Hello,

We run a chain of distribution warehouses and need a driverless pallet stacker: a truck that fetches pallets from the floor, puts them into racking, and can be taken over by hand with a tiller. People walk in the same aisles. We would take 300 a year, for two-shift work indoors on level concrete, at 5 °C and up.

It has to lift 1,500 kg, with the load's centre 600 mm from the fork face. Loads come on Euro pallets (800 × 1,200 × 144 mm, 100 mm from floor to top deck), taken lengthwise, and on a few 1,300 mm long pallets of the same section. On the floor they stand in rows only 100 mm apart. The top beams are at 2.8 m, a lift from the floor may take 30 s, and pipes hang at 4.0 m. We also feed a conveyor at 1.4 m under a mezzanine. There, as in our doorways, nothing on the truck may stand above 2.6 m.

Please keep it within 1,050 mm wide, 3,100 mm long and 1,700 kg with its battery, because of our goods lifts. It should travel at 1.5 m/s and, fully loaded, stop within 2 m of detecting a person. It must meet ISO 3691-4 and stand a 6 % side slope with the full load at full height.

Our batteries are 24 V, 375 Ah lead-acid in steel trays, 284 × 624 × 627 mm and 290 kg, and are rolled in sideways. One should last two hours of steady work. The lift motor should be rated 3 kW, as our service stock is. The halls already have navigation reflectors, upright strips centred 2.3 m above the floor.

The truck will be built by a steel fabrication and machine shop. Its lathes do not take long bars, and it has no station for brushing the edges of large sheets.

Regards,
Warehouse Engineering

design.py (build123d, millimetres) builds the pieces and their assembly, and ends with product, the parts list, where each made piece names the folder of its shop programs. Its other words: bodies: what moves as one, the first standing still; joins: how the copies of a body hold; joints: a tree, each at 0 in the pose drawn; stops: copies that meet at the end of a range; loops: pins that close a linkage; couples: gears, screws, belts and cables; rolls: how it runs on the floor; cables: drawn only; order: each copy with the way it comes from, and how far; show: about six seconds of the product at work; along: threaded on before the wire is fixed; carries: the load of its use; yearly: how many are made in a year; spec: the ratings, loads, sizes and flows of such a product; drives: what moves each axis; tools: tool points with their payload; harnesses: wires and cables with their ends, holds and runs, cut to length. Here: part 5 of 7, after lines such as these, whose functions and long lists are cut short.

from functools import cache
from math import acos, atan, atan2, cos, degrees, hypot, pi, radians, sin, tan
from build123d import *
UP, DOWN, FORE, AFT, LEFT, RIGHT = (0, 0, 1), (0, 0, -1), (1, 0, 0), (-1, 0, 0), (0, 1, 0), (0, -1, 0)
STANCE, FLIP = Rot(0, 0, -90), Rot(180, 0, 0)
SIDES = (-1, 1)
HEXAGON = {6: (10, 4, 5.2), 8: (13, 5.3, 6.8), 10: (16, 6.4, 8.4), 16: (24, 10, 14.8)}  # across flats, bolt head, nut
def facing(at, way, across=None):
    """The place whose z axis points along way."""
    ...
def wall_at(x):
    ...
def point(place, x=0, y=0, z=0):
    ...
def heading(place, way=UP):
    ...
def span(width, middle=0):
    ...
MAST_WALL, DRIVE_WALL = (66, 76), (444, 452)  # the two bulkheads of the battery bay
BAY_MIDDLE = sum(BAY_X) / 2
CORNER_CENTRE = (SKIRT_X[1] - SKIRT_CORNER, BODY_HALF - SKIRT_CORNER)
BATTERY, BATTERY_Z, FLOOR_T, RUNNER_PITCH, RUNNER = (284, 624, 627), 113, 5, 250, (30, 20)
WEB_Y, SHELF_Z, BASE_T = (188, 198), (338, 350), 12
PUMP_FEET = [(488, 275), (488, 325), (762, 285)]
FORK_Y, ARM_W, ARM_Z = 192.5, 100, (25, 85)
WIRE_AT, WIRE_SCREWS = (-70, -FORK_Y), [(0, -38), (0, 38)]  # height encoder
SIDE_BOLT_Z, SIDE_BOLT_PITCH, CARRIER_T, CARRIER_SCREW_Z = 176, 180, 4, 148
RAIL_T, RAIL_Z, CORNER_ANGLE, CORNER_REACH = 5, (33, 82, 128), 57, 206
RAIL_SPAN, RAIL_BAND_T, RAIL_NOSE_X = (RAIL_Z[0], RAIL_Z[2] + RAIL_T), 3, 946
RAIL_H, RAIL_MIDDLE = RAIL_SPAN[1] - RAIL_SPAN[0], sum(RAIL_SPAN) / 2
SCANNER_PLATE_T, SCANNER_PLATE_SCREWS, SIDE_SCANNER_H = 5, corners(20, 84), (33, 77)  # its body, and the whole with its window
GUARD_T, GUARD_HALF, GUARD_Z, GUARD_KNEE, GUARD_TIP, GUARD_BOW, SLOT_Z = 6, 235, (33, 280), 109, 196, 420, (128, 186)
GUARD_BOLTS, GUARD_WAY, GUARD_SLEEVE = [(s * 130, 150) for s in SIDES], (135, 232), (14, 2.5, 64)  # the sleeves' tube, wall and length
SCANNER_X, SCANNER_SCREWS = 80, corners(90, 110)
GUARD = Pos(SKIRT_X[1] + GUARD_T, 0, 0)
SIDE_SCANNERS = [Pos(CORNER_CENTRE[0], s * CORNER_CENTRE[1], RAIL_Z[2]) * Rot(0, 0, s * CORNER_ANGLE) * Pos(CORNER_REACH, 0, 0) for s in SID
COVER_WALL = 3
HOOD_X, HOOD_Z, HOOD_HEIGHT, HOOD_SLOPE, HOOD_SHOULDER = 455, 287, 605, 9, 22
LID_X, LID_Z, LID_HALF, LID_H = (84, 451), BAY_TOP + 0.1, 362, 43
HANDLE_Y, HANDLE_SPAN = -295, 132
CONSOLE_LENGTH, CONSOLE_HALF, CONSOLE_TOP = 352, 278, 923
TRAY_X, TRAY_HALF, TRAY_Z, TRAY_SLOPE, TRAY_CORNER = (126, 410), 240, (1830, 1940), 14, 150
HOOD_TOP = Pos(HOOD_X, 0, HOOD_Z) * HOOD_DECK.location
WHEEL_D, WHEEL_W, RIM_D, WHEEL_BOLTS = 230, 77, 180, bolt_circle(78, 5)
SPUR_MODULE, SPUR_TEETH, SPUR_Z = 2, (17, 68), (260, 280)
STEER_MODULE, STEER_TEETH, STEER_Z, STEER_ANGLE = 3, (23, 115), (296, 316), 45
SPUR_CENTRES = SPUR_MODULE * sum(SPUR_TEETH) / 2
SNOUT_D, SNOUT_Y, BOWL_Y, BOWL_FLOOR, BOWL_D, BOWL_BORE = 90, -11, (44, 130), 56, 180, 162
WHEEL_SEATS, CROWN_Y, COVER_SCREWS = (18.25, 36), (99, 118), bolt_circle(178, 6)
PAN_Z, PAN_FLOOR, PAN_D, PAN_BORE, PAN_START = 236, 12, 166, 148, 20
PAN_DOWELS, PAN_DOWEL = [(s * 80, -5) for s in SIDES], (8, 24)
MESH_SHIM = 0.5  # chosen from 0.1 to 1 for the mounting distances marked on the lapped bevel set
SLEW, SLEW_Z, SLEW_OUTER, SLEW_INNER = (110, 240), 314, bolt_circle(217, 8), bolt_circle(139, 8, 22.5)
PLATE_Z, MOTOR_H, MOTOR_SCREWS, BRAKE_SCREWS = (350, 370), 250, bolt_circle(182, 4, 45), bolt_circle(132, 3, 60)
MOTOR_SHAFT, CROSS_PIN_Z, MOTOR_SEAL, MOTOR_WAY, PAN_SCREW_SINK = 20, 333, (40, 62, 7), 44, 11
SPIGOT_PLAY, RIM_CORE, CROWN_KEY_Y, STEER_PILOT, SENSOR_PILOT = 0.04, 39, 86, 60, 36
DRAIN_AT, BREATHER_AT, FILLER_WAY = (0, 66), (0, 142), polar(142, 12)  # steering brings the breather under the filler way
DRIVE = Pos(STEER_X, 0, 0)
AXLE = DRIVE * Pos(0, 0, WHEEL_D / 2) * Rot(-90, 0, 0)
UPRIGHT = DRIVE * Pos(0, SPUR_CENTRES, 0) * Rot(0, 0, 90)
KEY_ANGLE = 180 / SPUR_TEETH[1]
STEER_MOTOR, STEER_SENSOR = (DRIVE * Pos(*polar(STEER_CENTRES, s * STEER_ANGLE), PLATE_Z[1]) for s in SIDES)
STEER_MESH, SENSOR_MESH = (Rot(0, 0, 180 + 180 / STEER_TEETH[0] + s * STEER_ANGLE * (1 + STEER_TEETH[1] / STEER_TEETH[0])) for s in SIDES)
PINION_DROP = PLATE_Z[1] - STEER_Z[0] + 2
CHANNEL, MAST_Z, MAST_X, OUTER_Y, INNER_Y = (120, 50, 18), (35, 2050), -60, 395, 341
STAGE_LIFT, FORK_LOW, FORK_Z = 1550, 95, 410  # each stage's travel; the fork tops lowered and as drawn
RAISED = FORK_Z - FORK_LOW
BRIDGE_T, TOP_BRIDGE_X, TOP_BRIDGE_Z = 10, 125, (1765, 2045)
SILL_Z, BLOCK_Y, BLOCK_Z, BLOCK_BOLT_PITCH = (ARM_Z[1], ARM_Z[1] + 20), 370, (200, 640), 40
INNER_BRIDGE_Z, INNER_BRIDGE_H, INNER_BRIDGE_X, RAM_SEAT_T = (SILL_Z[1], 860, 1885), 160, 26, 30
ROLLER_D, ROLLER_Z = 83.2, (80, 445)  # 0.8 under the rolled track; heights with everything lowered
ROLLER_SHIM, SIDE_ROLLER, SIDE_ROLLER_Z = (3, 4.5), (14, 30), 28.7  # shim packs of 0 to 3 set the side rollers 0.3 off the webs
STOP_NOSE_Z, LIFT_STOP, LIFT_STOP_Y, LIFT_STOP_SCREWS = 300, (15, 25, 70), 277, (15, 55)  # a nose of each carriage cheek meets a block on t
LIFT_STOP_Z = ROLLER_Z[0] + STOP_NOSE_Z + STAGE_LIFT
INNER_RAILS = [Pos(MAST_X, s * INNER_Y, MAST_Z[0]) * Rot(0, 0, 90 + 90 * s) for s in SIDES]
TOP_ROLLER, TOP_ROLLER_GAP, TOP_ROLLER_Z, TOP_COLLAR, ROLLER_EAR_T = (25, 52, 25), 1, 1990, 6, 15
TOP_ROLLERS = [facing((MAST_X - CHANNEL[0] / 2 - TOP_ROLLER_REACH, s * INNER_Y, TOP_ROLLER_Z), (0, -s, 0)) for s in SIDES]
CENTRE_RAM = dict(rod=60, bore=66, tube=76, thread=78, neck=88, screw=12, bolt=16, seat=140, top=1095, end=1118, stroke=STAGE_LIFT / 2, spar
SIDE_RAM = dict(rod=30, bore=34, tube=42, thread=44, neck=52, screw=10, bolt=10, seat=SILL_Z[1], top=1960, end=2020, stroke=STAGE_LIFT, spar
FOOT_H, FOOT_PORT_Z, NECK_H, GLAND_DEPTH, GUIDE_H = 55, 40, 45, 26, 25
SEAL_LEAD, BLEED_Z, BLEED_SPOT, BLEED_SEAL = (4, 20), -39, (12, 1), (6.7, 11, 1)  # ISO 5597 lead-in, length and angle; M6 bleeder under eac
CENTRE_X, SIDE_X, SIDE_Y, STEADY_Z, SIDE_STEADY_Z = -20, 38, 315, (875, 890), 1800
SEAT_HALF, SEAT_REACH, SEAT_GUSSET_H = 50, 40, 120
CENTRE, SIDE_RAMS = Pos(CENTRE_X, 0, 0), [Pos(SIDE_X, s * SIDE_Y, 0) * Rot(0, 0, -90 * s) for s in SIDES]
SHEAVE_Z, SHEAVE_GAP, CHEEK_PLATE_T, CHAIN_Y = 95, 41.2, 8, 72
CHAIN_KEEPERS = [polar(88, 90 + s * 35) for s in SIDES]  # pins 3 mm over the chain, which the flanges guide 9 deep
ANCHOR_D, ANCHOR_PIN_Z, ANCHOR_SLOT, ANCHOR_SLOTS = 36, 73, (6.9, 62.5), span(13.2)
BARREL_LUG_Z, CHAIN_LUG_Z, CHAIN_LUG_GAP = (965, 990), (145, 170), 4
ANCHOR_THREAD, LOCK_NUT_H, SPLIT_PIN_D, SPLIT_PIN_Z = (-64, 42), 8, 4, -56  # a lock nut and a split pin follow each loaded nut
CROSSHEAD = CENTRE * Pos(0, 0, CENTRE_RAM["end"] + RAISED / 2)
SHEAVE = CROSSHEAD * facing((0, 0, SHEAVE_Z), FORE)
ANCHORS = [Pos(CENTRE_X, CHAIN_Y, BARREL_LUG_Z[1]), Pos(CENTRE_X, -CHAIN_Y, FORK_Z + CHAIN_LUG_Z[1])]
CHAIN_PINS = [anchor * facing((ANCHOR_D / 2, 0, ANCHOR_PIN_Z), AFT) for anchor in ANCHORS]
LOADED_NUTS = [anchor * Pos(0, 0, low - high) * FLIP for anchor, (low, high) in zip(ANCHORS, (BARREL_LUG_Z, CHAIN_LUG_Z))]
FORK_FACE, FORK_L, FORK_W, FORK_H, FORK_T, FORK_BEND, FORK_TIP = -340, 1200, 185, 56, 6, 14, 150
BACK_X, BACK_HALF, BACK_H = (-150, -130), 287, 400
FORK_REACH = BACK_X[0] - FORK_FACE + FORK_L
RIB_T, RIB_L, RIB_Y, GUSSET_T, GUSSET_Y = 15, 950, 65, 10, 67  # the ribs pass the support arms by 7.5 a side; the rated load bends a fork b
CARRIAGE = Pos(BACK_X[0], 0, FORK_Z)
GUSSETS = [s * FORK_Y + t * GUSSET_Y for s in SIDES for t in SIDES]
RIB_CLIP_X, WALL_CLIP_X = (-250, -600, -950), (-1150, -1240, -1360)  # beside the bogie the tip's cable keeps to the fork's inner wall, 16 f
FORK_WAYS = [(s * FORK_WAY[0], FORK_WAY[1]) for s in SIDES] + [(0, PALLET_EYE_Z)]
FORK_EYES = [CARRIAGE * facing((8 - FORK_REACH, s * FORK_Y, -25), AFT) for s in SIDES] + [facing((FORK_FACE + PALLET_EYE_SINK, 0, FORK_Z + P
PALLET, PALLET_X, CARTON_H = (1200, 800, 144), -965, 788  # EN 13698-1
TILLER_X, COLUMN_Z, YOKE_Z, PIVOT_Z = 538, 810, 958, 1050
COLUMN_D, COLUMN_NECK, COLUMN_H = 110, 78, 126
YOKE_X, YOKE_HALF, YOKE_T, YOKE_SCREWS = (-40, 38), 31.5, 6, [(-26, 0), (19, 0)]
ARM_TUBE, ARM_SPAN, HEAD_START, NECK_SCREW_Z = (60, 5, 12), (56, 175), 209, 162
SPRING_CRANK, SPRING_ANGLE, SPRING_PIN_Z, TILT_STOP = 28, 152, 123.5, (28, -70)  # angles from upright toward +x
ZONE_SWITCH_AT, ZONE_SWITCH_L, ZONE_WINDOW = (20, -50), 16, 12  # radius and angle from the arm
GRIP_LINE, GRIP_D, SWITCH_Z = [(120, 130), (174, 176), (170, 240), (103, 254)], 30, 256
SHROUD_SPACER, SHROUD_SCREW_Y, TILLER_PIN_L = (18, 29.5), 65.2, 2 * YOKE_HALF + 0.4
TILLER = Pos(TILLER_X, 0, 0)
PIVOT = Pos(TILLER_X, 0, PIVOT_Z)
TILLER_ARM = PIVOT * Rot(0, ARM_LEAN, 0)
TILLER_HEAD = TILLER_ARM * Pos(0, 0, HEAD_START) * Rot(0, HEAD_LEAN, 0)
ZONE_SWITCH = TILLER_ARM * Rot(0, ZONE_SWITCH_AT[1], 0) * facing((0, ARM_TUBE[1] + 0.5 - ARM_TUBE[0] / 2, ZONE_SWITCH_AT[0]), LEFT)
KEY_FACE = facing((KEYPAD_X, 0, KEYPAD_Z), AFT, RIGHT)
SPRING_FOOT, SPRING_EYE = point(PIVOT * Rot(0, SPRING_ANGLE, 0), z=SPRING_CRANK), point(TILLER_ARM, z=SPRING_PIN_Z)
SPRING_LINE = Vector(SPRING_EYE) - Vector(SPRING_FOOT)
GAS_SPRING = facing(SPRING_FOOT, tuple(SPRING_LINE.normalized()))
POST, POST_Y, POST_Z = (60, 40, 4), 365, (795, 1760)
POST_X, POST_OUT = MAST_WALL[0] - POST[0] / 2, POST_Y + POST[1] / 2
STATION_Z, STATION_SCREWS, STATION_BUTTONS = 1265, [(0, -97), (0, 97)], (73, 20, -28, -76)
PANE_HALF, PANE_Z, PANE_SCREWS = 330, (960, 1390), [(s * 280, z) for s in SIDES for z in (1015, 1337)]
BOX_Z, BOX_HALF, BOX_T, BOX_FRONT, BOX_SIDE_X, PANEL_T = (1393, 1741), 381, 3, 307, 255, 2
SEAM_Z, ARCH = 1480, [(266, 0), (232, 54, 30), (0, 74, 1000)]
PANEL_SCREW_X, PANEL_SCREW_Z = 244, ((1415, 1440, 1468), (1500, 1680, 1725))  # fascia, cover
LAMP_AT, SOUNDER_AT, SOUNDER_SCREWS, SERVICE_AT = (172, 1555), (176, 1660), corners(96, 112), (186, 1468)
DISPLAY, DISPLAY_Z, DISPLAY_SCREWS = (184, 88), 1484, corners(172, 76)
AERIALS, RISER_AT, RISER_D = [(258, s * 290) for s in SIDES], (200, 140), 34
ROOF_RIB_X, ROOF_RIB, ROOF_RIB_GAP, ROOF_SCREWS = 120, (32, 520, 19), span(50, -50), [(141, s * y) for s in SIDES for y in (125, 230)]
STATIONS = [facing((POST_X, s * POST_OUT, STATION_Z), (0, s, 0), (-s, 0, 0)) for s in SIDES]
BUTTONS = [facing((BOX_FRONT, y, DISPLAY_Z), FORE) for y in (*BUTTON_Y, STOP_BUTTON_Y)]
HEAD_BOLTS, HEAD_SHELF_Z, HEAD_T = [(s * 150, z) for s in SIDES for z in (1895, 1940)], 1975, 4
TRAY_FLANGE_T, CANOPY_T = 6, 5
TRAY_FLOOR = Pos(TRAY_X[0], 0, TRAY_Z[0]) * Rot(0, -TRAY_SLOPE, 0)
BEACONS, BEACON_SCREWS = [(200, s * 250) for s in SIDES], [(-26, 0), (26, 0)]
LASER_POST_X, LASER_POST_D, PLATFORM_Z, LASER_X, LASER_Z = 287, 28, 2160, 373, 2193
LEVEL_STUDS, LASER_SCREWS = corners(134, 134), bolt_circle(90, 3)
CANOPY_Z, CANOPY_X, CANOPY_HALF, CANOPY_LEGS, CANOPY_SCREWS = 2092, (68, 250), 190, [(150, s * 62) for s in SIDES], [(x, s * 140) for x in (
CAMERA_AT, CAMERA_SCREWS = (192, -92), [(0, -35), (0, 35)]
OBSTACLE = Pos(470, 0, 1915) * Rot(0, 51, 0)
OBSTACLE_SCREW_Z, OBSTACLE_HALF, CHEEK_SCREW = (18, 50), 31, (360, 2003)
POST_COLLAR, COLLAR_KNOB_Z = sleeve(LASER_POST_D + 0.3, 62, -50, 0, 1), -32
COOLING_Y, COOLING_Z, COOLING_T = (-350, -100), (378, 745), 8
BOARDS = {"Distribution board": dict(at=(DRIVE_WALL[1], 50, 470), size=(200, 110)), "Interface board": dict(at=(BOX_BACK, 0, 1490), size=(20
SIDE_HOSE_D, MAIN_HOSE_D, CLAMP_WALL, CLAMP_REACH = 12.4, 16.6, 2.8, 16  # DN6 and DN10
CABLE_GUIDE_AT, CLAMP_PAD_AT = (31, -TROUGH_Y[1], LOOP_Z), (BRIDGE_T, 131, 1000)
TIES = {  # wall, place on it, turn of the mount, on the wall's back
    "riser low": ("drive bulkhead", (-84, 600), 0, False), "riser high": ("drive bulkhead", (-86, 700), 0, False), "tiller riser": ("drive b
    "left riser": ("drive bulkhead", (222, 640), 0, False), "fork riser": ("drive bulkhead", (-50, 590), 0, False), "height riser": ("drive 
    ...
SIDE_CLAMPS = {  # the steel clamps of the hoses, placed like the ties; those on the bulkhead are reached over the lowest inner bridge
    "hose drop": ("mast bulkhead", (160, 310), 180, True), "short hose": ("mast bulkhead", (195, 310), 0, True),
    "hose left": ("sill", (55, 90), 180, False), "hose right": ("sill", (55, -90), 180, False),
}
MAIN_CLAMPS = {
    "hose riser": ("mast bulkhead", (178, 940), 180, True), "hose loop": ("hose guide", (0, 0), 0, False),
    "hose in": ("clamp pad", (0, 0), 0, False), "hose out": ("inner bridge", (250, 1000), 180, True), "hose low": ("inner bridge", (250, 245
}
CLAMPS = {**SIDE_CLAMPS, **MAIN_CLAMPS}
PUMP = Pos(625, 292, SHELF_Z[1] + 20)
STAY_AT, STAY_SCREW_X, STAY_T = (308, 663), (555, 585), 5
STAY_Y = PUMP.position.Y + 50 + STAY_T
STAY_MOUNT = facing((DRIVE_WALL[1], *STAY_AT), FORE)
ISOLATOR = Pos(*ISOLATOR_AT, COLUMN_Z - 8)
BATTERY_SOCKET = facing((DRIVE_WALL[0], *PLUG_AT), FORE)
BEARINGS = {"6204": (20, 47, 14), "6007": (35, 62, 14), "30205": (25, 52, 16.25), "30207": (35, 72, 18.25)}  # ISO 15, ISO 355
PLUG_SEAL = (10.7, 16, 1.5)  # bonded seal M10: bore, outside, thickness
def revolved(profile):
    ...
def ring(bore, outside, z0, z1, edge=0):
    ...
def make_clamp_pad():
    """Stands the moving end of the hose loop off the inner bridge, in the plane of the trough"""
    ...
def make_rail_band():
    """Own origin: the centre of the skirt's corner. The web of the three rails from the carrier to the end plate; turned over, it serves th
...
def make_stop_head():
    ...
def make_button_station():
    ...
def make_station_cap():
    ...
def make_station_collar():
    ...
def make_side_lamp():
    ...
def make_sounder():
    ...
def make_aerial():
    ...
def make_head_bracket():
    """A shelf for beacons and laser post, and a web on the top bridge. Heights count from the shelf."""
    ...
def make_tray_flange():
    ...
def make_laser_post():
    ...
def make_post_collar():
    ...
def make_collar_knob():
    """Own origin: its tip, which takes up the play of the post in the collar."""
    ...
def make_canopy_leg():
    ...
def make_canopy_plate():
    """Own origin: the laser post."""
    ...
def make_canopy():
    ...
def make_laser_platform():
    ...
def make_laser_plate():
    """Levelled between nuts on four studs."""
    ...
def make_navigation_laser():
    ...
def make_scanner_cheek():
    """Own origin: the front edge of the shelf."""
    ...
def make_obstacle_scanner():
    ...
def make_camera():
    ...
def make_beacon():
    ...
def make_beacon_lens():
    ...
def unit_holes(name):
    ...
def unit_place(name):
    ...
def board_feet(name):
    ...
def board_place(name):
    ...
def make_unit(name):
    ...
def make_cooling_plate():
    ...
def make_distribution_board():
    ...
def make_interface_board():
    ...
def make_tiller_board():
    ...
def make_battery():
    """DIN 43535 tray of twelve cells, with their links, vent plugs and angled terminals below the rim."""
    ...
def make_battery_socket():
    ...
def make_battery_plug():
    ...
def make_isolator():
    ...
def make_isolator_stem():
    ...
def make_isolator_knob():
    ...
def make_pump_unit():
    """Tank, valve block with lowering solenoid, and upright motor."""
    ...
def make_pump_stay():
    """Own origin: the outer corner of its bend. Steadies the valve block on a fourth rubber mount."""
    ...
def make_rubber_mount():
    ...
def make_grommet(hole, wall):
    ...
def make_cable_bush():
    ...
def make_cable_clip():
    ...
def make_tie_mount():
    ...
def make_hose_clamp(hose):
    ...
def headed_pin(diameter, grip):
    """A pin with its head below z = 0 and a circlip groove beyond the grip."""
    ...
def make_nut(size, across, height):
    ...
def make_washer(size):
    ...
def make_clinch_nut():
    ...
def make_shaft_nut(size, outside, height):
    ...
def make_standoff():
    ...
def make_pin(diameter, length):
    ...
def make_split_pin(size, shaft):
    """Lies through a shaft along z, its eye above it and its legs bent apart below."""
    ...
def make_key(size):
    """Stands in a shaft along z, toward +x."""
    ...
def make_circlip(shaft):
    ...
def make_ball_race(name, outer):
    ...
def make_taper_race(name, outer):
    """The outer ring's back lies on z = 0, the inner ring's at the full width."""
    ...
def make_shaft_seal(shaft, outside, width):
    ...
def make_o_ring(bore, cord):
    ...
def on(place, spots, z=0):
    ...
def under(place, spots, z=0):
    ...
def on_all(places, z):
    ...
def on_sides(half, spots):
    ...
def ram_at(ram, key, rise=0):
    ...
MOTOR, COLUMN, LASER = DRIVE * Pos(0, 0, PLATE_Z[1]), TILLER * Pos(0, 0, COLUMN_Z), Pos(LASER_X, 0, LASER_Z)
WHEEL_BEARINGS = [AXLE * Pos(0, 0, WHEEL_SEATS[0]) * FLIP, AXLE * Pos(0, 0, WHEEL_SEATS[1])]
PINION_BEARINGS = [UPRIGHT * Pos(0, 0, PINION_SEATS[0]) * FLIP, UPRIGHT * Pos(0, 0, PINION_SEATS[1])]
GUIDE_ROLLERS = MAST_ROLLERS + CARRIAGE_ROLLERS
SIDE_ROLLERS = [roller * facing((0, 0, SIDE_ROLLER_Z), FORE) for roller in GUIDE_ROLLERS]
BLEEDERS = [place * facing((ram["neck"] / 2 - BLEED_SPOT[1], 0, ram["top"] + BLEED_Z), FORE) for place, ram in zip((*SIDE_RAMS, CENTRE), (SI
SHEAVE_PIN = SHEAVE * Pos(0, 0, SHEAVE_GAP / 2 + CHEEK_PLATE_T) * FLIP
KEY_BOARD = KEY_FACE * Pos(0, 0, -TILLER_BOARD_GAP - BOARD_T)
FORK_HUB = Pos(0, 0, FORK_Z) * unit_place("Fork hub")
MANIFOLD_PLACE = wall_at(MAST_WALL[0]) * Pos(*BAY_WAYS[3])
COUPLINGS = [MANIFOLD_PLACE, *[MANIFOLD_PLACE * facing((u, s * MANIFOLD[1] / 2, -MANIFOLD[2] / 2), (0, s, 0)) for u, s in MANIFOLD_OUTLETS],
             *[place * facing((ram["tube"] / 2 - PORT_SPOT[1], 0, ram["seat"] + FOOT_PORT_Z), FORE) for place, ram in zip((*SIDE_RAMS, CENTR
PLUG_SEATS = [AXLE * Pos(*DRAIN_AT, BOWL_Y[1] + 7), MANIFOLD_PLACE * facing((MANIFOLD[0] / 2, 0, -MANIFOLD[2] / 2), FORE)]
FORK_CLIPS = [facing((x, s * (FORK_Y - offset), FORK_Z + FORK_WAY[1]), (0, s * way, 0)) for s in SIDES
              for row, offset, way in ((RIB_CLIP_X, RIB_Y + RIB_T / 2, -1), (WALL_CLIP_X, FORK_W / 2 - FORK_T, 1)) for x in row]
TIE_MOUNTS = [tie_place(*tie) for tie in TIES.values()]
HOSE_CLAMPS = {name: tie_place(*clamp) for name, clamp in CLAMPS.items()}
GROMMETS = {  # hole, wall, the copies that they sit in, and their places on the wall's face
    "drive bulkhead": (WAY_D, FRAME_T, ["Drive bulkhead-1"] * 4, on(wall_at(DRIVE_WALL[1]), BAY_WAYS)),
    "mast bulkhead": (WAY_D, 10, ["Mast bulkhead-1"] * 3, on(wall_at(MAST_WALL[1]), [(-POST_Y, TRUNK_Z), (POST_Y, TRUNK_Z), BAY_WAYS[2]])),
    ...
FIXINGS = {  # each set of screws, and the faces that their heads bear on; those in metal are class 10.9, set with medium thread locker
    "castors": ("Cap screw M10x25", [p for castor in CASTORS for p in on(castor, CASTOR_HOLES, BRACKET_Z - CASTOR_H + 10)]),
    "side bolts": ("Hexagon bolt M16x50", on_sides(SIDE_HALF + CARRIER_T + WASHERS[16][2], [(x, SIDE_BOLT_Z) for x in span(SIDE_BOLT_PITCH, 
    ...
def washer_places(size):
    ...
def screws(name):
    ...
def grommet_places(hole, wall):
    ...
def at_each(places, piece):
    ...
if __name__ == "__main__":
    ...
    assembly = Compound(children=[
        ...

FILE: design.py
        *at_each([Pos(CORNER_CENTRE[0], s * CORNER_CENTRE[1], RAIL_Z[1] + RAIL_T / 2) * Rot(90 - 90 * s, 0, 0) for s in SIDES], make_middle_rail()),  # Middle rail
        *at_each([Pos(CORNER_CENTRE[0], s * CORNER_CENTRE[1], RAIL_MIDDLE) * Rot(90 - 90 * s, 0, 0) for s in SIDES], make_rail_band()),  # Rail band
        *at_each([Pos(RAIL_NOSE_X, s * (GUARD_HALF + CARRIER_T / 2), RAIL_MIDDLE) for s in SIDES], make_rail_end()),  # Rail end
        *at_each(SIDE_SCANNERS, make_scanner_plate()),  # Scanner plate
        *at_each(on_all(SIDE_SCANNERS, -SCANNER_PLATE_T), make_side_scanner()),  # Side scanner
        *at_each(on_all(SIDE_SCANNERS, -SCANNER_PLATE_T), make_side_scanner_window()),  # Side scanner window
        STANCE * GUARD * make_guard_band(),  # Guard band-1
        STANCE * GUARD * make_guard_bumper(),  # Guard bumper-1
        STANCE * GUARD * make_guard_back(),  # Guard back-1
        STANCE * GUARD * Pos(0, 0, GUARD_Z[1]) * make_guard_roof(),  # Guard roof-1
        *at_each(on(GUARD * wall_at(0), GUARD_BOLTS), make_guard_sleeve()),  # Guard sleeve
        STANCE * GUARD * Pos(SCANNER_X, 0, GUARD_Z[1] - GUARD_T) * make_front_scanner(),  # Front scanner-1
        STANCE * GUARD * Pos(SCANNER_X, 0, GUARD_Z[1] - GUARD_T) * make_front_scanner_window(),  # Front scanner window-1
        STANCE * Pos(HOOD_X, 0, HOOD_Z) * make_hood(),  # Hood-1
        STANCE * Pos(sum(LID_X) / 2, 0, LID_Z) * make_battery_lid(),  # Battery lid-1
        STANCE * Pos(sum(LID_X) / 2 - 25, HANDLE_Y, LID_Z + LID_H) * make_lid_handle(),  # Lid handle-1
        STANCE * HOOD_TOP * make_console(),  # Console-1
        STANCE * AXLE * make_bevel_housing(),  # Bevel housing-1
        STANCE * DRIVE * Pos(0, SPUR_CENTRES, PAN_Z) * make_spur_housing(),  # Spur housing-1
        STANCE * AXLE * Pos(0, 0, BOWL_Y[1]) * make_cover_gasket(),  # Cover gasket-1
        STANCE * AXLE * Pos(0, 0, BOWL_Y[1] + 1) * make_gear_cover(),  # Gear cover-1
        STANCE * AXLE * make_wheel_shaft(),  # Wheel shaft-1
        STANCE * AXLE * make_wheel_rim(),  # Wheel rim-1
        STANCE * AXLE * make_drive_tyre(),  # Drive tyre-1
        STANCE * AXLE * Pos(0, 0, SNOUT_Y + 1) * make_shaft_seal(50, 72, 8),  # Wheel seal-1
        *at_each(WHEEL_BEARINGS, make_taper_race("30207", True)),  # Wheel bearing outer
        *at_each(WHEEL_BEARINGS, make_taper_race("30207", False)),  # Wheel bearing inner
        STANCE * WHEEL_BEARINGS[1] * Pos(0, 0, BEARINGS["30207"][2]) * ring(35.2, 45, 0, MESH_SHIM),  # Crown shim-1
        STANCE * PINION_BEARINGS[0] * Pos(0, 0, BEARINGS["30205"][2]) * ring(25.2, 35, 0, MESH_SHIM),  # Pinion shim-1
        STANCE * AXLE * Pos(0, 0, SPUR_CENTRES) * make_crown_wheel(),  # Crown wheel-1
        *at_each([AXLE * Rot(0, 0, angle) * Pos(17.5, 0, CROWN_KEY_Y) for angle in (0, 180)], make_key(10)),  # Crown key
        STANCE * AXLE * Pos(0, 0, CROWN_Y[1]) * make_shaft_nut(30, 45, 7),  # Crown nut-1
        STANCE * UPRIGHT * Pos(0, 0, WHEEL_D / 2) * make_bevel_pinion(),  # Bevel pinion-1
        *at_each(PINION_BEARINGS, make_taper_race("30205", True)),  # Pinion bearing outer
        *at_each(PINION_BEARINGS, make_taper_race("30205", False)),  # Pinion bearing inner
        STANCE * UPRIGHT * Pos(0, 0, SPUR_Z[0]) * Rot(0, 0, KEY_ANGLE) * make_spur_gear(),  # Spur gear-1
        STANCE * UPRIGHT * Rot(0, 0, KEY_ANGLE) * Pos(12.5, 0, SPUR_Z[1] - 16) * make_key(8),  # Spur key-1
        STANCE * UPRIGHT * Pos(0, 0, SPUR_Z[1]) * make_shaft_nut(20, 32, 6),  # Pinion nut-1
        STANCE * DRIVE * Pos(0, 0, SPUR_Z[0] - 2) * Rot(0, 0, 90) * make_motor_pinion(),  # Motor pinion-1
        STANCE * DRIVE * facing((0, -20, CROSS_PIN_Z), LEFT) * make_pin(8, 40),  # Cross pin-1
        STANCE * DRIVE * Pos(0, 0, SLEW_Z) * FLIP * make_shaft_seal(*MOTOR_SEAL),  # Motor seal-1
        *at_each(on(DRIVE, PAN_DOWELS, STEER_Z[0] - PAN_DOWEL[1] / 2), make_pin(*PAN_DOWEL)),  # Housing dowel
        STANCE * DRIVE * Pos(0, 0, STEER_Z[0]) * make_steering_gear(),  # Steering gear-1
        STANCE * DRIVE * Pos(*BREATHER_AT, STEER_Z[1]) * make_breather(),  # Breather-1
        STANCE * DRIVE * Pos(0, 0, SLEW_Z) * make_slewing_outer_ring(),  # Slewing outer ring-1
        STANCE * DRIVE * Pos(0, 0, SLEW_Z) * make_slewing_inner_ring(),  # Slewing inner ring-1
        STANCE * DRIVE * Pos(0, 0, PLATE_Z[0]) * make_drive_plate(),  # Drive plate-1
        STANCE * MOTOR * make_traction_motor(),  # Traction motor-1
        STANCE * MOTOR * Rot(0, 0, 90) * make_traction_rotor(),  # Traction rotor-1
        STANCE * MOTOR * Pos(0, 0, MOTOR_H) * make_brake(),  # Brake-1
        STANCE * MOTOR * Pos(0, 0, MOTOR_H) * Rot(0, 0, 90) * make_brake_disc(),  # Brake disc-1
        *at_each([MOTOR * Rot(0, 0, 90) * Pos(10, 0, MOTOR_H + 14), STEER_MOTOR * STEER_MESH * Pos(10, 0, 20 - PINION_DROP)], make_key(6)),  # Shaft key
        STANCE * STEER_MOTOR * make_steering_motor(),  # Steering motor-1
        STANCE * STEER_MOTOR * STEER_MESH * make_steering_shaft(),  # Steering shaft-1
        STANCE * STEER_MOTOR * STEER_MESH * Pos(0, 0, -PINION_DROP) * make_steering_pinion(),  # Steering pinion-1
        STANCE * STEER_MOTOR * Pos(0, 0, -PINION_DROP) * ring(8.4, 30, -4, 0),  # Pinion washer-1
        STANCE * STEER_SENSOR * make_steering_encoder(),  # Steering encoder-1
        STANCE * STEER_SENSOR * SENSOR_MESH * make_encoder_shaft(),  # Encoder shaft-1
        STANCE * STEER_SENSOR * SENSOR_MESH * Pos(0, 0, -PINION_DROP) * make_encoder_pinion(),  # Encoder pinion-1
        STANCE * STEER_SENSOR * SENSOR_MESH * facing((-14, 0, 28 - PINION_DROP), FORE) * make_pin(3, 28),  # Encoder pin-1
        *at_each([Pos(MAST_X, s * OUTER_Y, MAST_Z[0]) * Rot(0, 0, 90 + 90 * s) for s in SIDES], make_outer_rail()),  # Outer rail
        STANCE * Pos(0, 0, TOP_BRIDGE_Z[0]) * make_top_bridge(),  # Top bridge-1
        STANCE * Pos(0, 0, SILL_Z[0]) * make_mast_sill(),  # Mast sill-1

        *at_each([Pos(MAST_WALL[0], s * BLOCK_Y, z) for s in SIDES for z in BLOCK_Z], make_mast_block()),  # Mast block
        *at_each([ram * Pos(0, 0, SIDE_STEADY_Z) for ram in SIDE_RAMS], make_side_steady()),  # Side steady
        *at_each(on_all(TOP_ROLLERS, -TOP_COLLAR), make_roller_ear()),  # Roller ear
        *at_each(TOP_ROLLERS, make_top_stub()),  # Top stub
        *at_each(TOP_ROLLERS, make_top_roller()),  # Top roller
        *at_each(TOP_ROLLERS, make_top_roller_race()),  # Top roller race
        *at_each(on_all(TOP_ROLLERS, TOP_ROLLER[2] + 0.25), make_circlip(TOP_ROLLER[0])),  # Top circlip
        *at_each(INNER_RAILS, make_inner_rail()),  # Inner rail
        *at_each([Pos(0, 0, z) for z in INNER_BRIDGE_Z], make_inner_bridge()),  # Inner bridge
        *at_each([Pos(SIDE_X, s * SIDE_Y, SIDE_RAM["end"]) for s in SIDES], make_ram_lug()),  # Ram lug
        STANCE * CENTRE * ram_at(CENTRE_RAM, "seat") * make_ram_seat(),  # Ram seat-1
        STANCE * Pos(0, 0, INNER_BRIDGE_Z[1]) * make_loop_screen(),  # Loop screen-1
        STANCE * Pos(CLAMP_PAD_AT) * wall_at(0) * make_clamp_pad(),  # Clamp pad-1
        *at_each(on(CENTRE, [(0, y) for y in span(2 * SEAT_HALF - GUSSET_T)], CENTRE_RAM["seat"]), make_seat_gusset()),  # Seat gusset
        *at_each([Pos(0, s * LIFT_STOP_Y, LIFT_STOP_Z) for s in SIDES], make_lift_stop()),  # Lift stop
        STANCE * CENTRE * Pos(0, 0, STEADY_Z[0]) * make_ram_steady(),  # Ram steady-1
        *at_each(GUIDE_ROLLERS, make_roller_stub()),  # Roller stub
        *at_each(GUIDE_ROLLERS, make_guide_roller()),  # Guide roller
        *at_each(GUIDE_ROLLERS, make_guide_roller_race()),  # Guide roller race
        *at_each(SIDE_ROLLERS, make_side_roller()),  # Side roller
        *at_each(GUIDE_ROLLERS, ring(35.2, 45, *ROLLER_SHIM)),  # Mast shim
        *at_each([SHEAVE_PIN * Pos(0, 0, SHEAVE_GAP + 2 * CHEEK_PLATE_T + 0.25), TILLER * Pos(0, 0, COLUMN_Z - 1.55)], make_circlip(35)),  # Circlip
        STANCE * CENTRE * ram_at(CENTRE_RAM, "seat") * Rot(0, 0, 90) * make_centre_foot(),  # Centre foot-1
        STANCE * CENTRE * ram_at(CENTRE_RAM, "seat", FOOT_H) * make_centre_barrel(),  # Centre barrel-1
        STANCE * CENTRE * Pos(0, 0, BARREL_LUG_Z[0]) * make_barrel_lug(),  # Barrel lug-1
        STANCE * CENTRE * ram_at(CENTRE_RAM, "top") * make_centre_neck(),  # Centre neck-1
        STANCE * CENTRE * ram_at(CENTRE_RAM, "top") * make_centre_gland(),  # Centre gland-1
        STANCE * CENTRE * ram_at(CENTRE_RAM, "top") * make_rod_seal(CENTRE_RAM["rod"]),  # Centre rod seal-1
        STANCE * CENTRE * ram_at(CENTRE_RAM, "top") * make_wiper(CENTRE_RAM["rod"]),  # Centre wiper-1
        STANCE * CENTRE * ram_at(CENTRE_RAM, "top", -2) * make_o_ring(CENTRE_RAM["thread"] - 3, 2),  # Centre O-ring-1
        STANCE * CROSSHEAD * make_centre_plunger(),  # Centre plunger-1
        STANCE * CROSSHEAD * Pos(0, 0, -plunger_length(CENTRE_RAM)) * make_centre_guide(),  # Centre guide-1
        *at_each(on_all(SIDE_RAMS, SIDE_RAM["seat"]), make_side_foot()),  # Side foot
        *at_each(on_all(SIDE_RAMS, SIDE_RAM["seat"] + FOOT_H), make_side_barrel()),  # Side barrel
        *at_each(on_all(SIDE_RAMS, SIDE_RAM["top"]), make_side_neck()),  # Side neck
        *at_each(on_all(SIDE_RAMS, SIDE_RAM["top"]), make_side_gland()),  # Side gland
        *at_each(on_all(SIDE_RAMS, SIDE_RAM["top"]), make_rod_seal(SIDE_RAM["rod"])),  # Side rod seal
        *at_each(on_all(SIDE_RAMS, SIDE_RAM["top"]), make_wiper(SIDE_RAM["rod"])),  # Side wiper
        *at_each(on_all(SIDE_RAMS, SIDE_RAM["top"] - 2), make_o_ring(SIDE_RAM["thread"] - 3, 2)),  # Side O-ring
        *at_each(on_all(SIDE_RAMS, SIDE_RAM["end"]), make_side_plunger()),  # Side plunger
        *at_each(on_all(SIDE_RAMS, SIDE_RAM["end"] - plunger_length(SIDE_RAM)), make_side_guide()),  # Side guide
        STANCE * MANIFOLD_PLACE * make_manifold(),  # Manifold-1
        *at_each(COUPLINGS[:4], make_oil_coupling()),  # Oil coupling
        *at_each(COUPLINGS[4:], make_oil_coupling()),  # Burst valve
        *at_each(PLUG_SEATS, ring(*PLUG_SEAL[:2], 0, PLUG_SEAL[2])),  # Bonded seal
        *at_each(BLEEDERS, ring(*BLEED_SEAL[:2], 0, BLEED_SEAL[2])),  # Bleeder seal
        STANCE * CROSSHEAD * make_crosshead_base(),  # Crosshead base-1
        *at_each([SHEAVE * Pos(0, 0, z) for z in span(SHEAVE_GAP + CHEEK_PLATE_T)], make_crosshead_cheek()),  # Crosshead cheek
        STANCE * SHEAVE * make_chain_wheel(),  # Chain wheel-1
        STANCE * SHEAVE * ring(48.1, 62, -17.5, 17.5, 0.5),  # Chain bearing outer-1
        STANCE * SHEAVE * ring(35, 48, -18, 18, 0.5),  # Chain bearing inner-1
        *at_each([SHEAVE, SHEAVE * FLIP], ring(35.2, 45, 18, 20.5)),  # Sheave washer
        STANCE * SHEAVE_PIN * make_chain_wheel_pin(),  # Chain wheel pin-1
        *at_each(on(SHEAVE, CHAIN_KEEPERS, -30), make_pin(8, 60)),  # Chain keeper
        *at_each(ANCHORS, make_chain_anchor()),  # Chain anchor
        *at_each(CHAIN_PINS, revolved(headed_pin(8, ANCHOR_D))),  # Chain pin
        *at_each(on_all(CHAIN_PINS, ANCHOR_D + 0.25), make_circlip(8)),  # Chain circlip
        *at_each(ANCHORS + LOADED_NUTS, make_nut(16, *HEXAGON[16][::2])),  # Anchor nut
        *at_each(on_all(LOADED_NUTS, HEXAGON[16][2]), make_nut(16, HEXAGON[16][0], LOCK_NUT_H)),  # Anchor lock nut
        *at_each([anchor * facing((0, 0, SPLIT_PIN_Z), AFT) for anchor in ANCHORS], make_split_pin(SPLIT_PIN_D, 16)),  # Split pin
        STANCE * CARRIAGE * make_fork_back(),  # Fork back-1
        *at_each([CARRIAGE * Pos(0, s * FORK_Y, 0) for s in SIDES], make_fork()),  # Fork
        *at_each([CARRIAGE * Pos(0, s * FORK_Y + t * RIB_Y, -FORK_T) for s in SIDES for t in SIDES], make_fork_rib()),  # Fork rib
        *at_each([CARRIAGE * Pos(8 - FORK_REACH, s * FORK_Y, -25) for s in SIDES], make_fork_shoe()),  # Fork shoe
        *at_each([CARRIAGE * Pos(0, y, 0) for y in GUSSETS], make_fork_gusset()),  # Fork gusset
        *at_each([Pos(MAST_X, s * (BACK_HALF - 10), ROLLER_Z[0] + RAISED) for s in SIDES], make_carriage_cheek()),  # Carriage cheek
        STANCE * ANCHORS[1] * make_chain_lug(),  # Chain lug-1
        STANCE * Pos(*WIRE_AT, FORK_Z + BACK_H - 40) * make_wire_lug(),  # Wire lug-1
        STANCE * CARRIAGE * make_spacer_cover(),  # Spacer cover-1
        STANCE * Pos(point(FORK_EYES[2])) * make_sensor_bracket(),  # Sensor bracket-1
        *at_each(FORK_EYES, make_light_sensor()),  # Light sensor
        *at_each([eye * Pos(0, 0, -wall) * FLIP for eye, wall in zip(FORK_EYES, (4, 4, 2))], make_nut(18, 24, 4)),  # Sensor nut
        STANCE * FORK_HUB * make_unit("Fork hub"),  # Fork hub-1
        STANCE * Pos(*WIRE_AT, ARM_Z[1]) * make_height_encoder(),  # Height encoder-1
        STANCE * Pos(PALLET_X, 0, FORK_Z) * make_pallet(),  # Pallet-1
        STANCE * Pos(PALLET_X, 0, FORK_Z + 44) * make_carton(),  # Carton-1
        STANCE * COLUMN * make_column_bracket(),  # Column bracket-1
        STANCE * COLUMN * make_tiller_column(),  # Tiller column-1
        *at_each([COLUMN, COLUMN * Pos(0, 0, COLUMN_H - 14)], make_ball_race("6007", True)),  # Tiller bearing outer
        *at_each([COLUMN, COLUMN * Pos(0, 0, COLUMN_H - 14)], make_ball_race("6007", False)),  # Tiller bearing inner
        STANCE * COLUMN * make_tiller_spindle(),  # Tiller spindle-1
        STANCE * COLUMN * Pos(0, 0, -8) * make_angle_sensor(),  # Angle sensor-1
        STANCE * COLUMN * Pos(0, 0, -8) * make_angle_sensor_rotor(),  # Angle sensor rotor-1
        STANCE * TILLER * Pos(0, 0, CONSOLE_TOP) * make_tiller_plinth(),  # Tiller plinth-1
        STANCE * TILLER * Pos(0, 0, YOKE_Z) * make_tiller_yoke(),  # Tiller yoke-1
        *at_each(on(PIVOT, [(0, s * (YOKE_HALF - YOKE_T / 2)) for s in SIDES]), make_yoke_cheek()),  # Yoke cheek
        STANCE * PIVOT * Rot(0, TILT_STOP[1], 0) * facing((0, -32.5, TILT_STOP[0]), LEFT) * make_pin(8, 65),  # Tilt stop pin-1
        STANCE * PIVOT * Rot(90, 0, 0) * make_tiller_pin(),  # Tiller pin-1
        STANCE * PIVOT * make_tiller_shroud(),  # Tiller shroud-1
        *at_each(on_sides(TILLER_PIN_L / 2, [(TILLER_X, PIVOT_Z)]), make_shroud_spacer()),  # Shroud spacer
        *at_each([TILLER_ARM * Pos(0, y, 0) for y in span(ARM_TUBE[0] - 2 * ARM_TUBE[1] - YOKE_T)], make_tiller_ear()),  # Tiller ear
        STANCE * ZONE_SWITCH * make_pin(8, ZONE_SWITCH_L),  # Zone switch-1
        STANCE * ZONE_SWITCH * Pos(0, 0, YOKE_T - 0.5) * make_nut(8, 13, 4),  # Switch nut-1
        STANCE * TILLER_ARM * make_tiller_tube(),  # Tiller tube-1
        STANCE * GAS_SPRING * Pos(0, 0, SPRING_LINE.length) * make_gas_spring_tube(),  # Gas spring tube-1
        STANCE * GAS_SPRING * make_gas_spring_rod(),  # Gas spring rod-1
        *at_each([facing((x, -30, z), LEFT) for x, _, z in (SPRING_FOOT, SPRING_EYE)], make_pin(6, 60)),  # Spring pin
        *at_each([p for x, _, z in (SPRING_FOOT, SPRING_EYE) for p in on_sides(3.3, [(x, z)])], ring(6.2, 9, 0, 21.5)),  # Spring spacer
        STANCE * TILLER_HEAD * make_lower_shell(),  # Lower shell-1
        STANCE * TILLER_HEAD * make_upper_shell(),  # Upper shell-1
        STANCE * TILLER_HEAD * KEY_FACE * make_keypad_cover(),  # Keypad cover-1
        STANCE * TILLER_HEAD * KEY_FACE * make_key_mat(),  # Key mat-1
        STANCE * TILLER_HEAD * KEY_BOARD * make_tiller_board(),  # Tiller board-1
        STANCE * TILLER_HEAD * make_drive_switch(),  # Drive switch-1
        *at_each([TILLER_HEAD * p for p in on_sides(47, [(0, SWITCH_Z)])], make_butterfly()),  # Butterfly
        STANCE * TILLER_HEAD * Pos(0, 0, SWITCH_Z) * make_belly_button(),  # Belly button-1
        *at_each([Pos(POST_X, s * POST_Y, POST_Z[0]) for s in SIDES], make_frame_post()),  # Frame post
        *at_each([Pos(MAST_WALL[0] - POST[2], s * POST_Y, POST_Z[0]) for s in SIDES], make_nut_bar()),  # Nut bar
        *at_each([Pos(MAST_WALL[0], s * (POST_OUT - POST[1]), (PANE_SCREWS[0][1] + PANE_SCREWS[1][1]) / 2) * Rot(90 + 90 * s, 0, 0) for s in SIDES], make_guard_strip()),  # Guard strip
        STANCE * wall_at(MAST_WALL[0]) * Pos(0, PANE_Z[0]) * make_mast_guard(),  # Mast guard-1
        STANCE * Pos(0, 0, BOX_Z[0]) * make_box_body(),  # Box body-1
        *at_each([Pos(0, s * (POST_OUT + BOX_HALF) / 2, BOX_Z[0]) for s in SIDES], make_box_side()),  # Box side
        STANCE * Pos(ROOF_RIB_X, 0, BOX_Z[1]) * make_roof_rib(),  # Roof rib-1
        STANCE * Pos(0, 0, SEAM_Z) * make_box_cover(),  # Box cover-1
        STANCE * Pos(0, 0, SEAM_Z) * make_fascia(),  # Fascia-1
        STANCE * wall_at(BOX_FRONT) * Pos(0, DISPLAY_Z) * make_display(),  # Display-1
        STANCE * wall_at(BOX_FRONT) * Pos(0, DISPLAY_Z) * make_display_glass(),  # Display glass-1
        STANCE * BUTTONS[0] * make_key_switch(),  # Key switch-1
        STANCE * BUTTONS[1] * make_panel_button(),  # Yellow button-1
        *at_each([BUTTONS[2], BUTTONS[4]], make_panel_button()),  # Blue button
        STANCE * BUTTONS[3] * make_panel_button(),  # Green button-1
        STANCE * BUTTONS[5] * make_stop_button(),  # Stop button-1
        STANCE * BUTTONS[5] * Pos(0, 0, 12) * make_stop_head(),  # Stop head-1
        *at_each(on_sides(POST_OUT, [SERVICE_AT]), make_reset_button()),  # Reset button
        *at_each(on_sides(POST_OUT, [LAMP_AT]), make_side_lamp()),  # Side lamp
        *at_each([p * FLIP for p in on_all(BUTTONS, -PANEL_T) + on_sides(BOX_HALF, [SERVICE_AT, LAMP_AT])], make_shaft_nut(22, 29, 5)),  # Panel nut
        *at_each(on_sides(BOX_HALF, [SOUNDER_AT]), make_sounder()),  # Sounder
        *at_each(on(Pos(), AERIALS, BOX_Z[1]), make_aerial()),  # Aerial
        *at_each(under(Pos(), AERIALS, BOX_Z[1] - BOX_T), make_nut(12, 17, 4)),  # Aerial nut
        *at_each(STATIONS, make_button_station()),  # Button station
        *at_each([p * Pos(0, STATION_BUTTONS[0], 17) for p in STATIONS], make_station_collar()),  # Station collar
        *at_each([p * Pos(0, STATION_BUTTONS[0], 26) for p in STATIONS], make_stop_head()),  # Station stop
        *at_each([p * Pos(0, STATION_BUTTONS[1], 17) for p in STATIONS], make_station_cap()),  # Station blue cap
        *at_each([p * Pos(0, STATION_BUTTONS[2], 17) for p in STATIONS], make_station_cap()),  # Station yellow cap
        *at_each([p * Pos(0, STATION_BUTTONS[3], 17) for p in STATIONS], make_station_cap()),  # Station white cap
        STANCE * Pos(0, 0, HEAD_SHELF_Z) * make_head_bracket(),  # Head bracket-1
        STANCE * TRAY_FLOOR * Pos(0, 0, COVER_WALL) * make_tray_flange(),  # Tray flange-1
        STANCE * Pos(TRAY_X[0], 0, TRAY_Z[1]) * FLIP * make_sensor_tray(),  # Sensor tray-1
        STANCE * Pos(LASER_POST_X, 0, HEAD_SHELF_Z) * make_laser_post(),  # Laser post-1
        STANCE * Pos(LASER_POST_X, 0, CANOPY_Z) * make_post_collar(),  # Post collar-1
        STANCE * facing((LASER_POST_X + LASER_POST_D / 2, 0, CANOPY_Z + COLLAR_KNOB_Z), FORE) * make_collar_knob(),  # Collar knob-1
        *at_each(on(Pos(), CANOPY_LEGS, HEAD_SHELF_Z), make_canopy_leg()),  # Canopy leg
        STANCE * Pos(LASER_POST_X, 0, CANOPY_Z) * make_canopy_plate(),  # Canopy plate-1
        STANCE * Pos(LASER_POST_X, 0, CANOPY_Z + CANOPY_T) * make_canopy(),  # Canopy-1
        STANCE * Pos(LASER_X, 0, PLATFORM_Z) * make_laser_platform(),  # Laser platform-1
        STANCE * Pos(TRAY_X[1] - 5, OBSTACLE_HALF, HEAD_SHELF_Z) * make_scanner_cheek(),  # Scanner cheek-1
        STANCE * LASER * make_laser_plate(),  # Laser plate-1
        *at_each(on(LASER, LEVEL_STUDS, 50), make_pin(6, -90)),  # Levelling stud
        *at_each([p for z in (PLATFORM_Z + 5 - LASER_Z, -5 - HEXAGON[6][2], 0) for p in on(LASER, LEVEL_STUDS, z)], make_nut(6, *HEXAGON[6][::2])),  # Levelling nut
        STANCE * LASER * make_navigation_laser(),  # Navigation laser-1
        STANCE * OBSTACLE * make_obstacle_scanner(),  # Obstacle scanner-1
        STANCE * Pos(*CAMERA_AT, CANOPY_Z) * make_camera(),  # Camera-1
        *at_each(on(Pos(), BEACONS, HEAD_SHELF_Z), make_beacon()),  # Beacon
        *at_each(on(Pos(), BEACONS, HEAD_SHELF_Z), make_beacon_lens()),  # Beacon lens
        STANCE * Pos(BAY_MIDDLE, 0, BATTERY_Z) * make_battery(),  # Battery-1
        STANCE * BATTERY_SOCKET * make_battery_socket(),  # Battery socket-1
        STANCE * BATTERY_SOCKET * make_battery_plug(),  # Battery plug-1
        STANCE * ISOLATOR * make_isolator(),  # Isolator-1
        STANCE * ISOLATOR * make_isolator_stem(),  # Isolator stem-1
        STANCE * ISOLATOR * make_isolator_knob(),  # Isolator knob-1
        STANCE * wall_at(DRIVE_WALL[1]) * Pos(sum(COOLING_Y) / 2, sum(COOLING_Z) / 2) * make_cooling_plate(),  # Cooling plate-1
        STANCE * unit_place("Drive controller") * make_unit("Drive controller"),  # Drive controller-1
        STANCE * unit_place("Steering controller") * make_unit("Steering controller"),  # Steering controller-1
        STANCE * unit_place("Contactor") * make_unit("Contactor"),  # Contactor-1
        STANCE * unit_place("Main fuse") * make_unit("Main fuse"),  # Main fuse-1
        STANCE * unit_place("Converter") * make_unit("Converter"),  # Converter-1
        STANCE * unit_place("Computer") * make_unit("Computer"),  # Computer-1
        STANCE * unit_place("Safety controller") * make_unit("Safety controller"),  # Safety controller-1
        STANCE * board_place("Distribution board") * make_distribution_board(),  # Distribution board-1
        STANCE * board_place("Interface board") * make_interface_board(),  # Interface board-1
        *at_each([p for name in BOARDS for p in on(board_place(name), board_feet(name))], make_standoff()),  # Standoff
        STANCE * PUMP * make_pump_unit(),  # Pump unit-1
        STANCE * Pos(DRIVE_WALL[1] + 20, STAY_Y, STAY_AT[1]) * make_pump_stay(),  # Pump stay-1
        *at_each([*on(Pos(), PUMP_FEET, SHELF_Z[1]), STAY_MOUNT], make_rubber_mount()),  # Rubber mount
        *at_each(TIE_MOUNTS, make_tie_mount()),  # Tie mount
        *at_each(map(HOSE_CLAMPS.get, SIDE_CLAMPS), make_hose_clamp(SIDE_HOSE_D)),  # Hose clamp
        *at_each(map(HOSE_CLAMPS.get, MAIN_CLAMPS), make_hose_clamp(MAIN_HOSE_D)),  # Main hose clamp
        *at_each(FORK_CLIPS, make_cable_clip()),  # Cable clip
        *at_each(grommet_places(32, 8), make_grommet(32, 8)),  # Grommet 32x8
        *at_each(grommet_places(32, 10), make_grommet(32, 10)),  # Grommet 32x10
        *at_each(grommet_places(16, 8), make_grommet(16, 8)),  # Grommet 16x8
        *at_each(grommet_places(24, 8), make_grommet(24, 8)),  # Grommet 24x8
        *at_each(on(Pos(0, 0, FORK_Z) * wall_at(BACK_X[1]), FORK_WAYS), make_cable_bush()),  # Cable bush
        *at_each(grommet_places(24, 4), make_grommet(24, 4)),  # Grommet 24x4
        *at_each(grommet_places(34, 3), make_grommet(34, 3)),  # Grommet 34x3
        *at_each(washer_places(5), make_washer(5)),  # Washer M5
        *at_each(washer_places(6), make_washer(6)),  # Washer M6
        *at_each(washer_places(16), make_washer(16)),  # Washer M16
        *at_each([p * FLIP for row in PANEL_SCREW_Z for p in on_sides(BOX_HALF - PANEL_T, [(PANEL_SCREW_X, z) for z in row])] + under(wall_at(MAST_WALL[0]), unit_holes("Computer") + unit_holes("Safety controller")), make_clinch_nut()),  # Clinch nut
        *at_each(under(Pos(), ROOF_SCREWS, BOX_Z[1] - BOX_T), make_clinch_nut()),  # Clinch nut
        *screws("Button screw M5x8"),  # Button screw M5x8
        *screws("Button screw M5x10"),  # Button screw M5x10
        *screws("Button screw M5x14"),  # Button screw M5x14
        *screws("Button screw M5x20"),  # Button screw M5x20
        *screws("Button screw M6x10"),  # Button screw M6x10
        *screws("Button screw M6x12"),  # Button screw M6x12
        *screws("Button screw M6x16"),  # Button screw M6x16

        *screws("Button screw M6x40"),  # Button screw M6x40
        *screws("Button screw M8x30"),  # Button screw M8x30
        *screws("Button screw M10x25"),  # Button screw M10x25
        *screws("Cap screw M3x6"),  # Cap screw M3x6
        *screws("Cap screw M4x8"),  # Cap screw M4x8
        *screws("Cap screw M4x10"),  # Cap screw M4x10
        *screws("Cap screw M4x20"),  # Cap screw M4x20
        *screws("Cap screw M5x10"),  # Cap screw M5x10
        *screws("Cap screw M5x12"),  # Cap screw M5x12
        *screws("Cap screw M5x16"),  # Cap screw M5x16
        *screws("Cap screw M6x16"),  # Cap screw M6x16
        *screws("Cap screw M6x25"),  # Cap screw M6x25
        *screws("Cap screw M6x35"),  # Cap screw M6x35
        *screws("Cap screw M6x65"),  # Cap screw M6x65
        *screws("Cap screw M8x16"),  # Cap screw M8x16
        *screws("Cap screw M8x20"),  # Cap screw M8x20
        *screws("Cap screw M8x25"),  # Cap screw M8x25
        *screws("Cap screw M8x30"),  # Cap screw M8x30
        *screws("Cap screw M10x25"),  # Cap screw M10x25
        *screws("Cap screw M10x35"),  # Cap screw M10x35
        *screws("Cap screw M10x45"),  # Cap screw M10x45
        *screws("Cap screw M12x25"),  # Cap screw M12x25
        *screws("Cap screw M12x30"),  # Cap screw M12x30
        *screws("Cap screw M12x35"),  # Cap screw M12x35
        *screws("Cap screw M12x45"),  # Cap screw M12x45
        *screws("Cap screw M16x45"),  # Cap screw M16x45
        *screws("Hexagon bolt M6x8"),  # Hexagon bolt M6x8
        *screws("Hexagon bolt M8x16"),  # Hexagon bolt M8x16
        *screws("Hexagon bolt M8x80"),  # Hexagon bolt M8x80
        *screws("Hexagon bolt M10x12"),  # Hexagon bolt M10x12
        *screws("Hexagon bolt M10x16"),  # Hexagon bolt M10x16
        *screws("Hexagon bolt M10x25"),  # Hexagon bolt M10x25
        *screws("Hexagon bolt M16x50"),  # Hexagon bolt M16x50
        *screws("Tapping screw 2.9x9.5"),  # Tapping screw 2.9x9.5
        *screws("Tapping screw 2.9x13"),  # Tapping screw 2.9x13
    ])


# ---------------------------------------------------------------- the product

S235, S355, DC01, C45, CRMO = "mild steel S235", "structural steel S355", "steel DC01", "steel C45", "alloy steel 42CrMo4"
NYLON, IRON, SHAFT, RACE, CASE_STEEL, ALUMINIUM = "PA6-GF30", "cast iron", "hardened shaft steel", "bearing steel 100Cr6", "case-hardening steel 16MnCr5", "aluminium 6061-T6"
YELLOW, GREY, BLACK_PAINT, ZINC = "#f2a810 paint", "#45474c paint", "#232325 paint", "zinc steel"
YELLOW_ABS, GREY_ABS, TILLER_BLACK, BLACK, RED = "#f2a810 plastic", "#4a4c52 plastic", "#333436 plastic", "black plastic", "#d42a36 plastic"
CASTOR = "stabiliser swivel castor with disc springs in its head, 100 x 50 polyurethane, height 130 at 120 kg, 127.5 at 425 kg, 700 kg"  # its 2.5 mm of travel leaves 470 kg on the drive wheel, and has no joint
SIDE_SCANNER = "safety laser scanner 270 degrees, four switched field sets, 24 V 4 W"
FRONT_SCANNER = "safety laser scanner 190 degrees, PL d, four switched field sets to 4 m, 120 ms, 24 V 19 W"
BEVEL_SET = "lapped bevel gear set, module 3, 10 and 50 teeth, with pinion shaft"
SLEWING_RING = "sealed four-point slewing ring bearing 110 x 240 x 39"
TRACTION_MOTOR = "three-phase traction motor 24 V 2.8 kW, 11.5 N m to 2330 rpm, 2820 rpm top, with control and safety encoders"
BRAKE = "spring-applied parking brake 32 N m, coil 24 V 40 W"
STEERING_MOTOR = "three-phase steering motor 24 V 0.4 kW with 45:1 planetary gearbox and encoder, 50 N m"
STEERING_ENCODER = "multiturn absolute encoder 58 mm, CANopen Safety, 24 V 1.5 W"
MAST_ROLLER = "sealed combined mast roller bearing 35 x 83.2, with side thrust roller, static 72 kN radial and 14 kN axial"
YOKE_ROLLER = "sealed yoke track roller bearing NUTR25, 25 x 52 x 25, static 36 kN"
BED_ROLLER = "sealed cam follower bearing KR19, stud M8, static 4 kN"
ISOLATOR_SWITCH = "battery isolator switch 250 A, 24 V, push 10 mm to open, with detents"
SHEAVE_BEARING = "sealed cylindrical roller bearing NNF 5007, 35 x 62 x 36"
ANGLE_SENSOR = "hollow-shaft angle sensor, bore 30 with a flat, two channels, 24 V"
GAS_STRUT = "gas spring with eyes 6/15, stroke 40, length 145, 400 N"
TRAVEL_SWITCH = "tiller travel switch with butterflies and belly button, 24 V, 0.5 to 4.5 V out, two direction and two belly contacts"
TERMINAL = "operator terminal with LCD and keys, CAN, 24 V 4 W"
STOP_BUTTON = "compact emergency stop button 22 mm, 2 NC, 24 V"
STATION = "slim control station, emergency stop 2 NC and three buttons, 24 V"
BEACON = "LED beacon, amber, 24 V 4 W"


def stood(vector):
    """A point or a way of the truck, as it stands on the floor."""
    return heading(STANCE, vector)


def made(material, finish, threads=None):
    return {"material": material, "finish": finish, **({"threads": threads} if threads else {})}


def bought(name, material, finish, grams, threads=None, **more):
    return {"bought": name, "grams": grams, **made(material, finish, threads), **more}


def male(size, pitch, z0, z1):
    return [{"male": True, "d": size, "pitch": pitch, "from": (0, 0, z0), "to": (0, 0, z1)}]


def female(size, pitch, spots, z0, z1):
    return [{"male": False, "d": size, "pitch": pitch, "from": (x, y, z0), "to": (x, y, z1)} for x, y in spots]


def each(piece, *numbers):
    return [f"{piece}-{k}" for k in numbers]


def every(piece, count):
    return each(piece, *range(1, count + 1))


def nth(number, *pieces):
    return [f"{piece}-{number}" for piece in pieces]


def pair(piece, number):
    """The two copies of a piece that belong to one side, roller or bogie."""
    return each(piece, 2 * number - 1, 2 * number)


def fixed(*groups):
    """The names of the screws in sets of FIXINGS."""
    names, count = {}, {}
    for group, (screw, places) in FIXINGS.items():
        names[group] = [f"{screw}-{count.get(screw, 0) + k + 1}" for k in range(len(places))]
        count[screw] = count.get(screw, 0) + len(places)
    return [name for group in groups for name in names[group]]


def mounts_on(wall):
    return [f"Tie mount-{k}" for k, tie in enumerate(TIES.values(), 1) if tie[0] == wall]


def clamp_copies(name):
    """A hose clamp and its screw."""
    k = list(CLAMPS).index(name)
    return (every("Hose clamp", len(SIDE_CLAMPS)) + every("Main hose clamp", len(MAIN_CLAMPS)))[k], fixed("hose clamps")[k]


def clamps_on(wall):
    return [copy for name, clamp in CLAMPS.items() if clamp[0] == wall for copy in clamp_copies(name)]


def clips_in(fork):
    count = len(RIB_CLIP_X + WALL_CLIP_X)
    return every("Cable clip", fork * count)[-count:]


def grommets(*walls):
    """The grommets in these walls, each as its name, the copy that it sits in, and its place."""
    found, count = [], {}
    for name, (hole, wall, hosts, places) in GROMMETS.items():
        for host, place in zip(hosts, places):
            count[hole, wall] = count.get((hole, wall), 0) + 1
            found += [(f"Grommet {hole}x{wall}-{count[hole, wall]}", host, place)] * (name in walls)
    return found


def joined(how, base, *others):
    return [[other, base, how] for other in others]
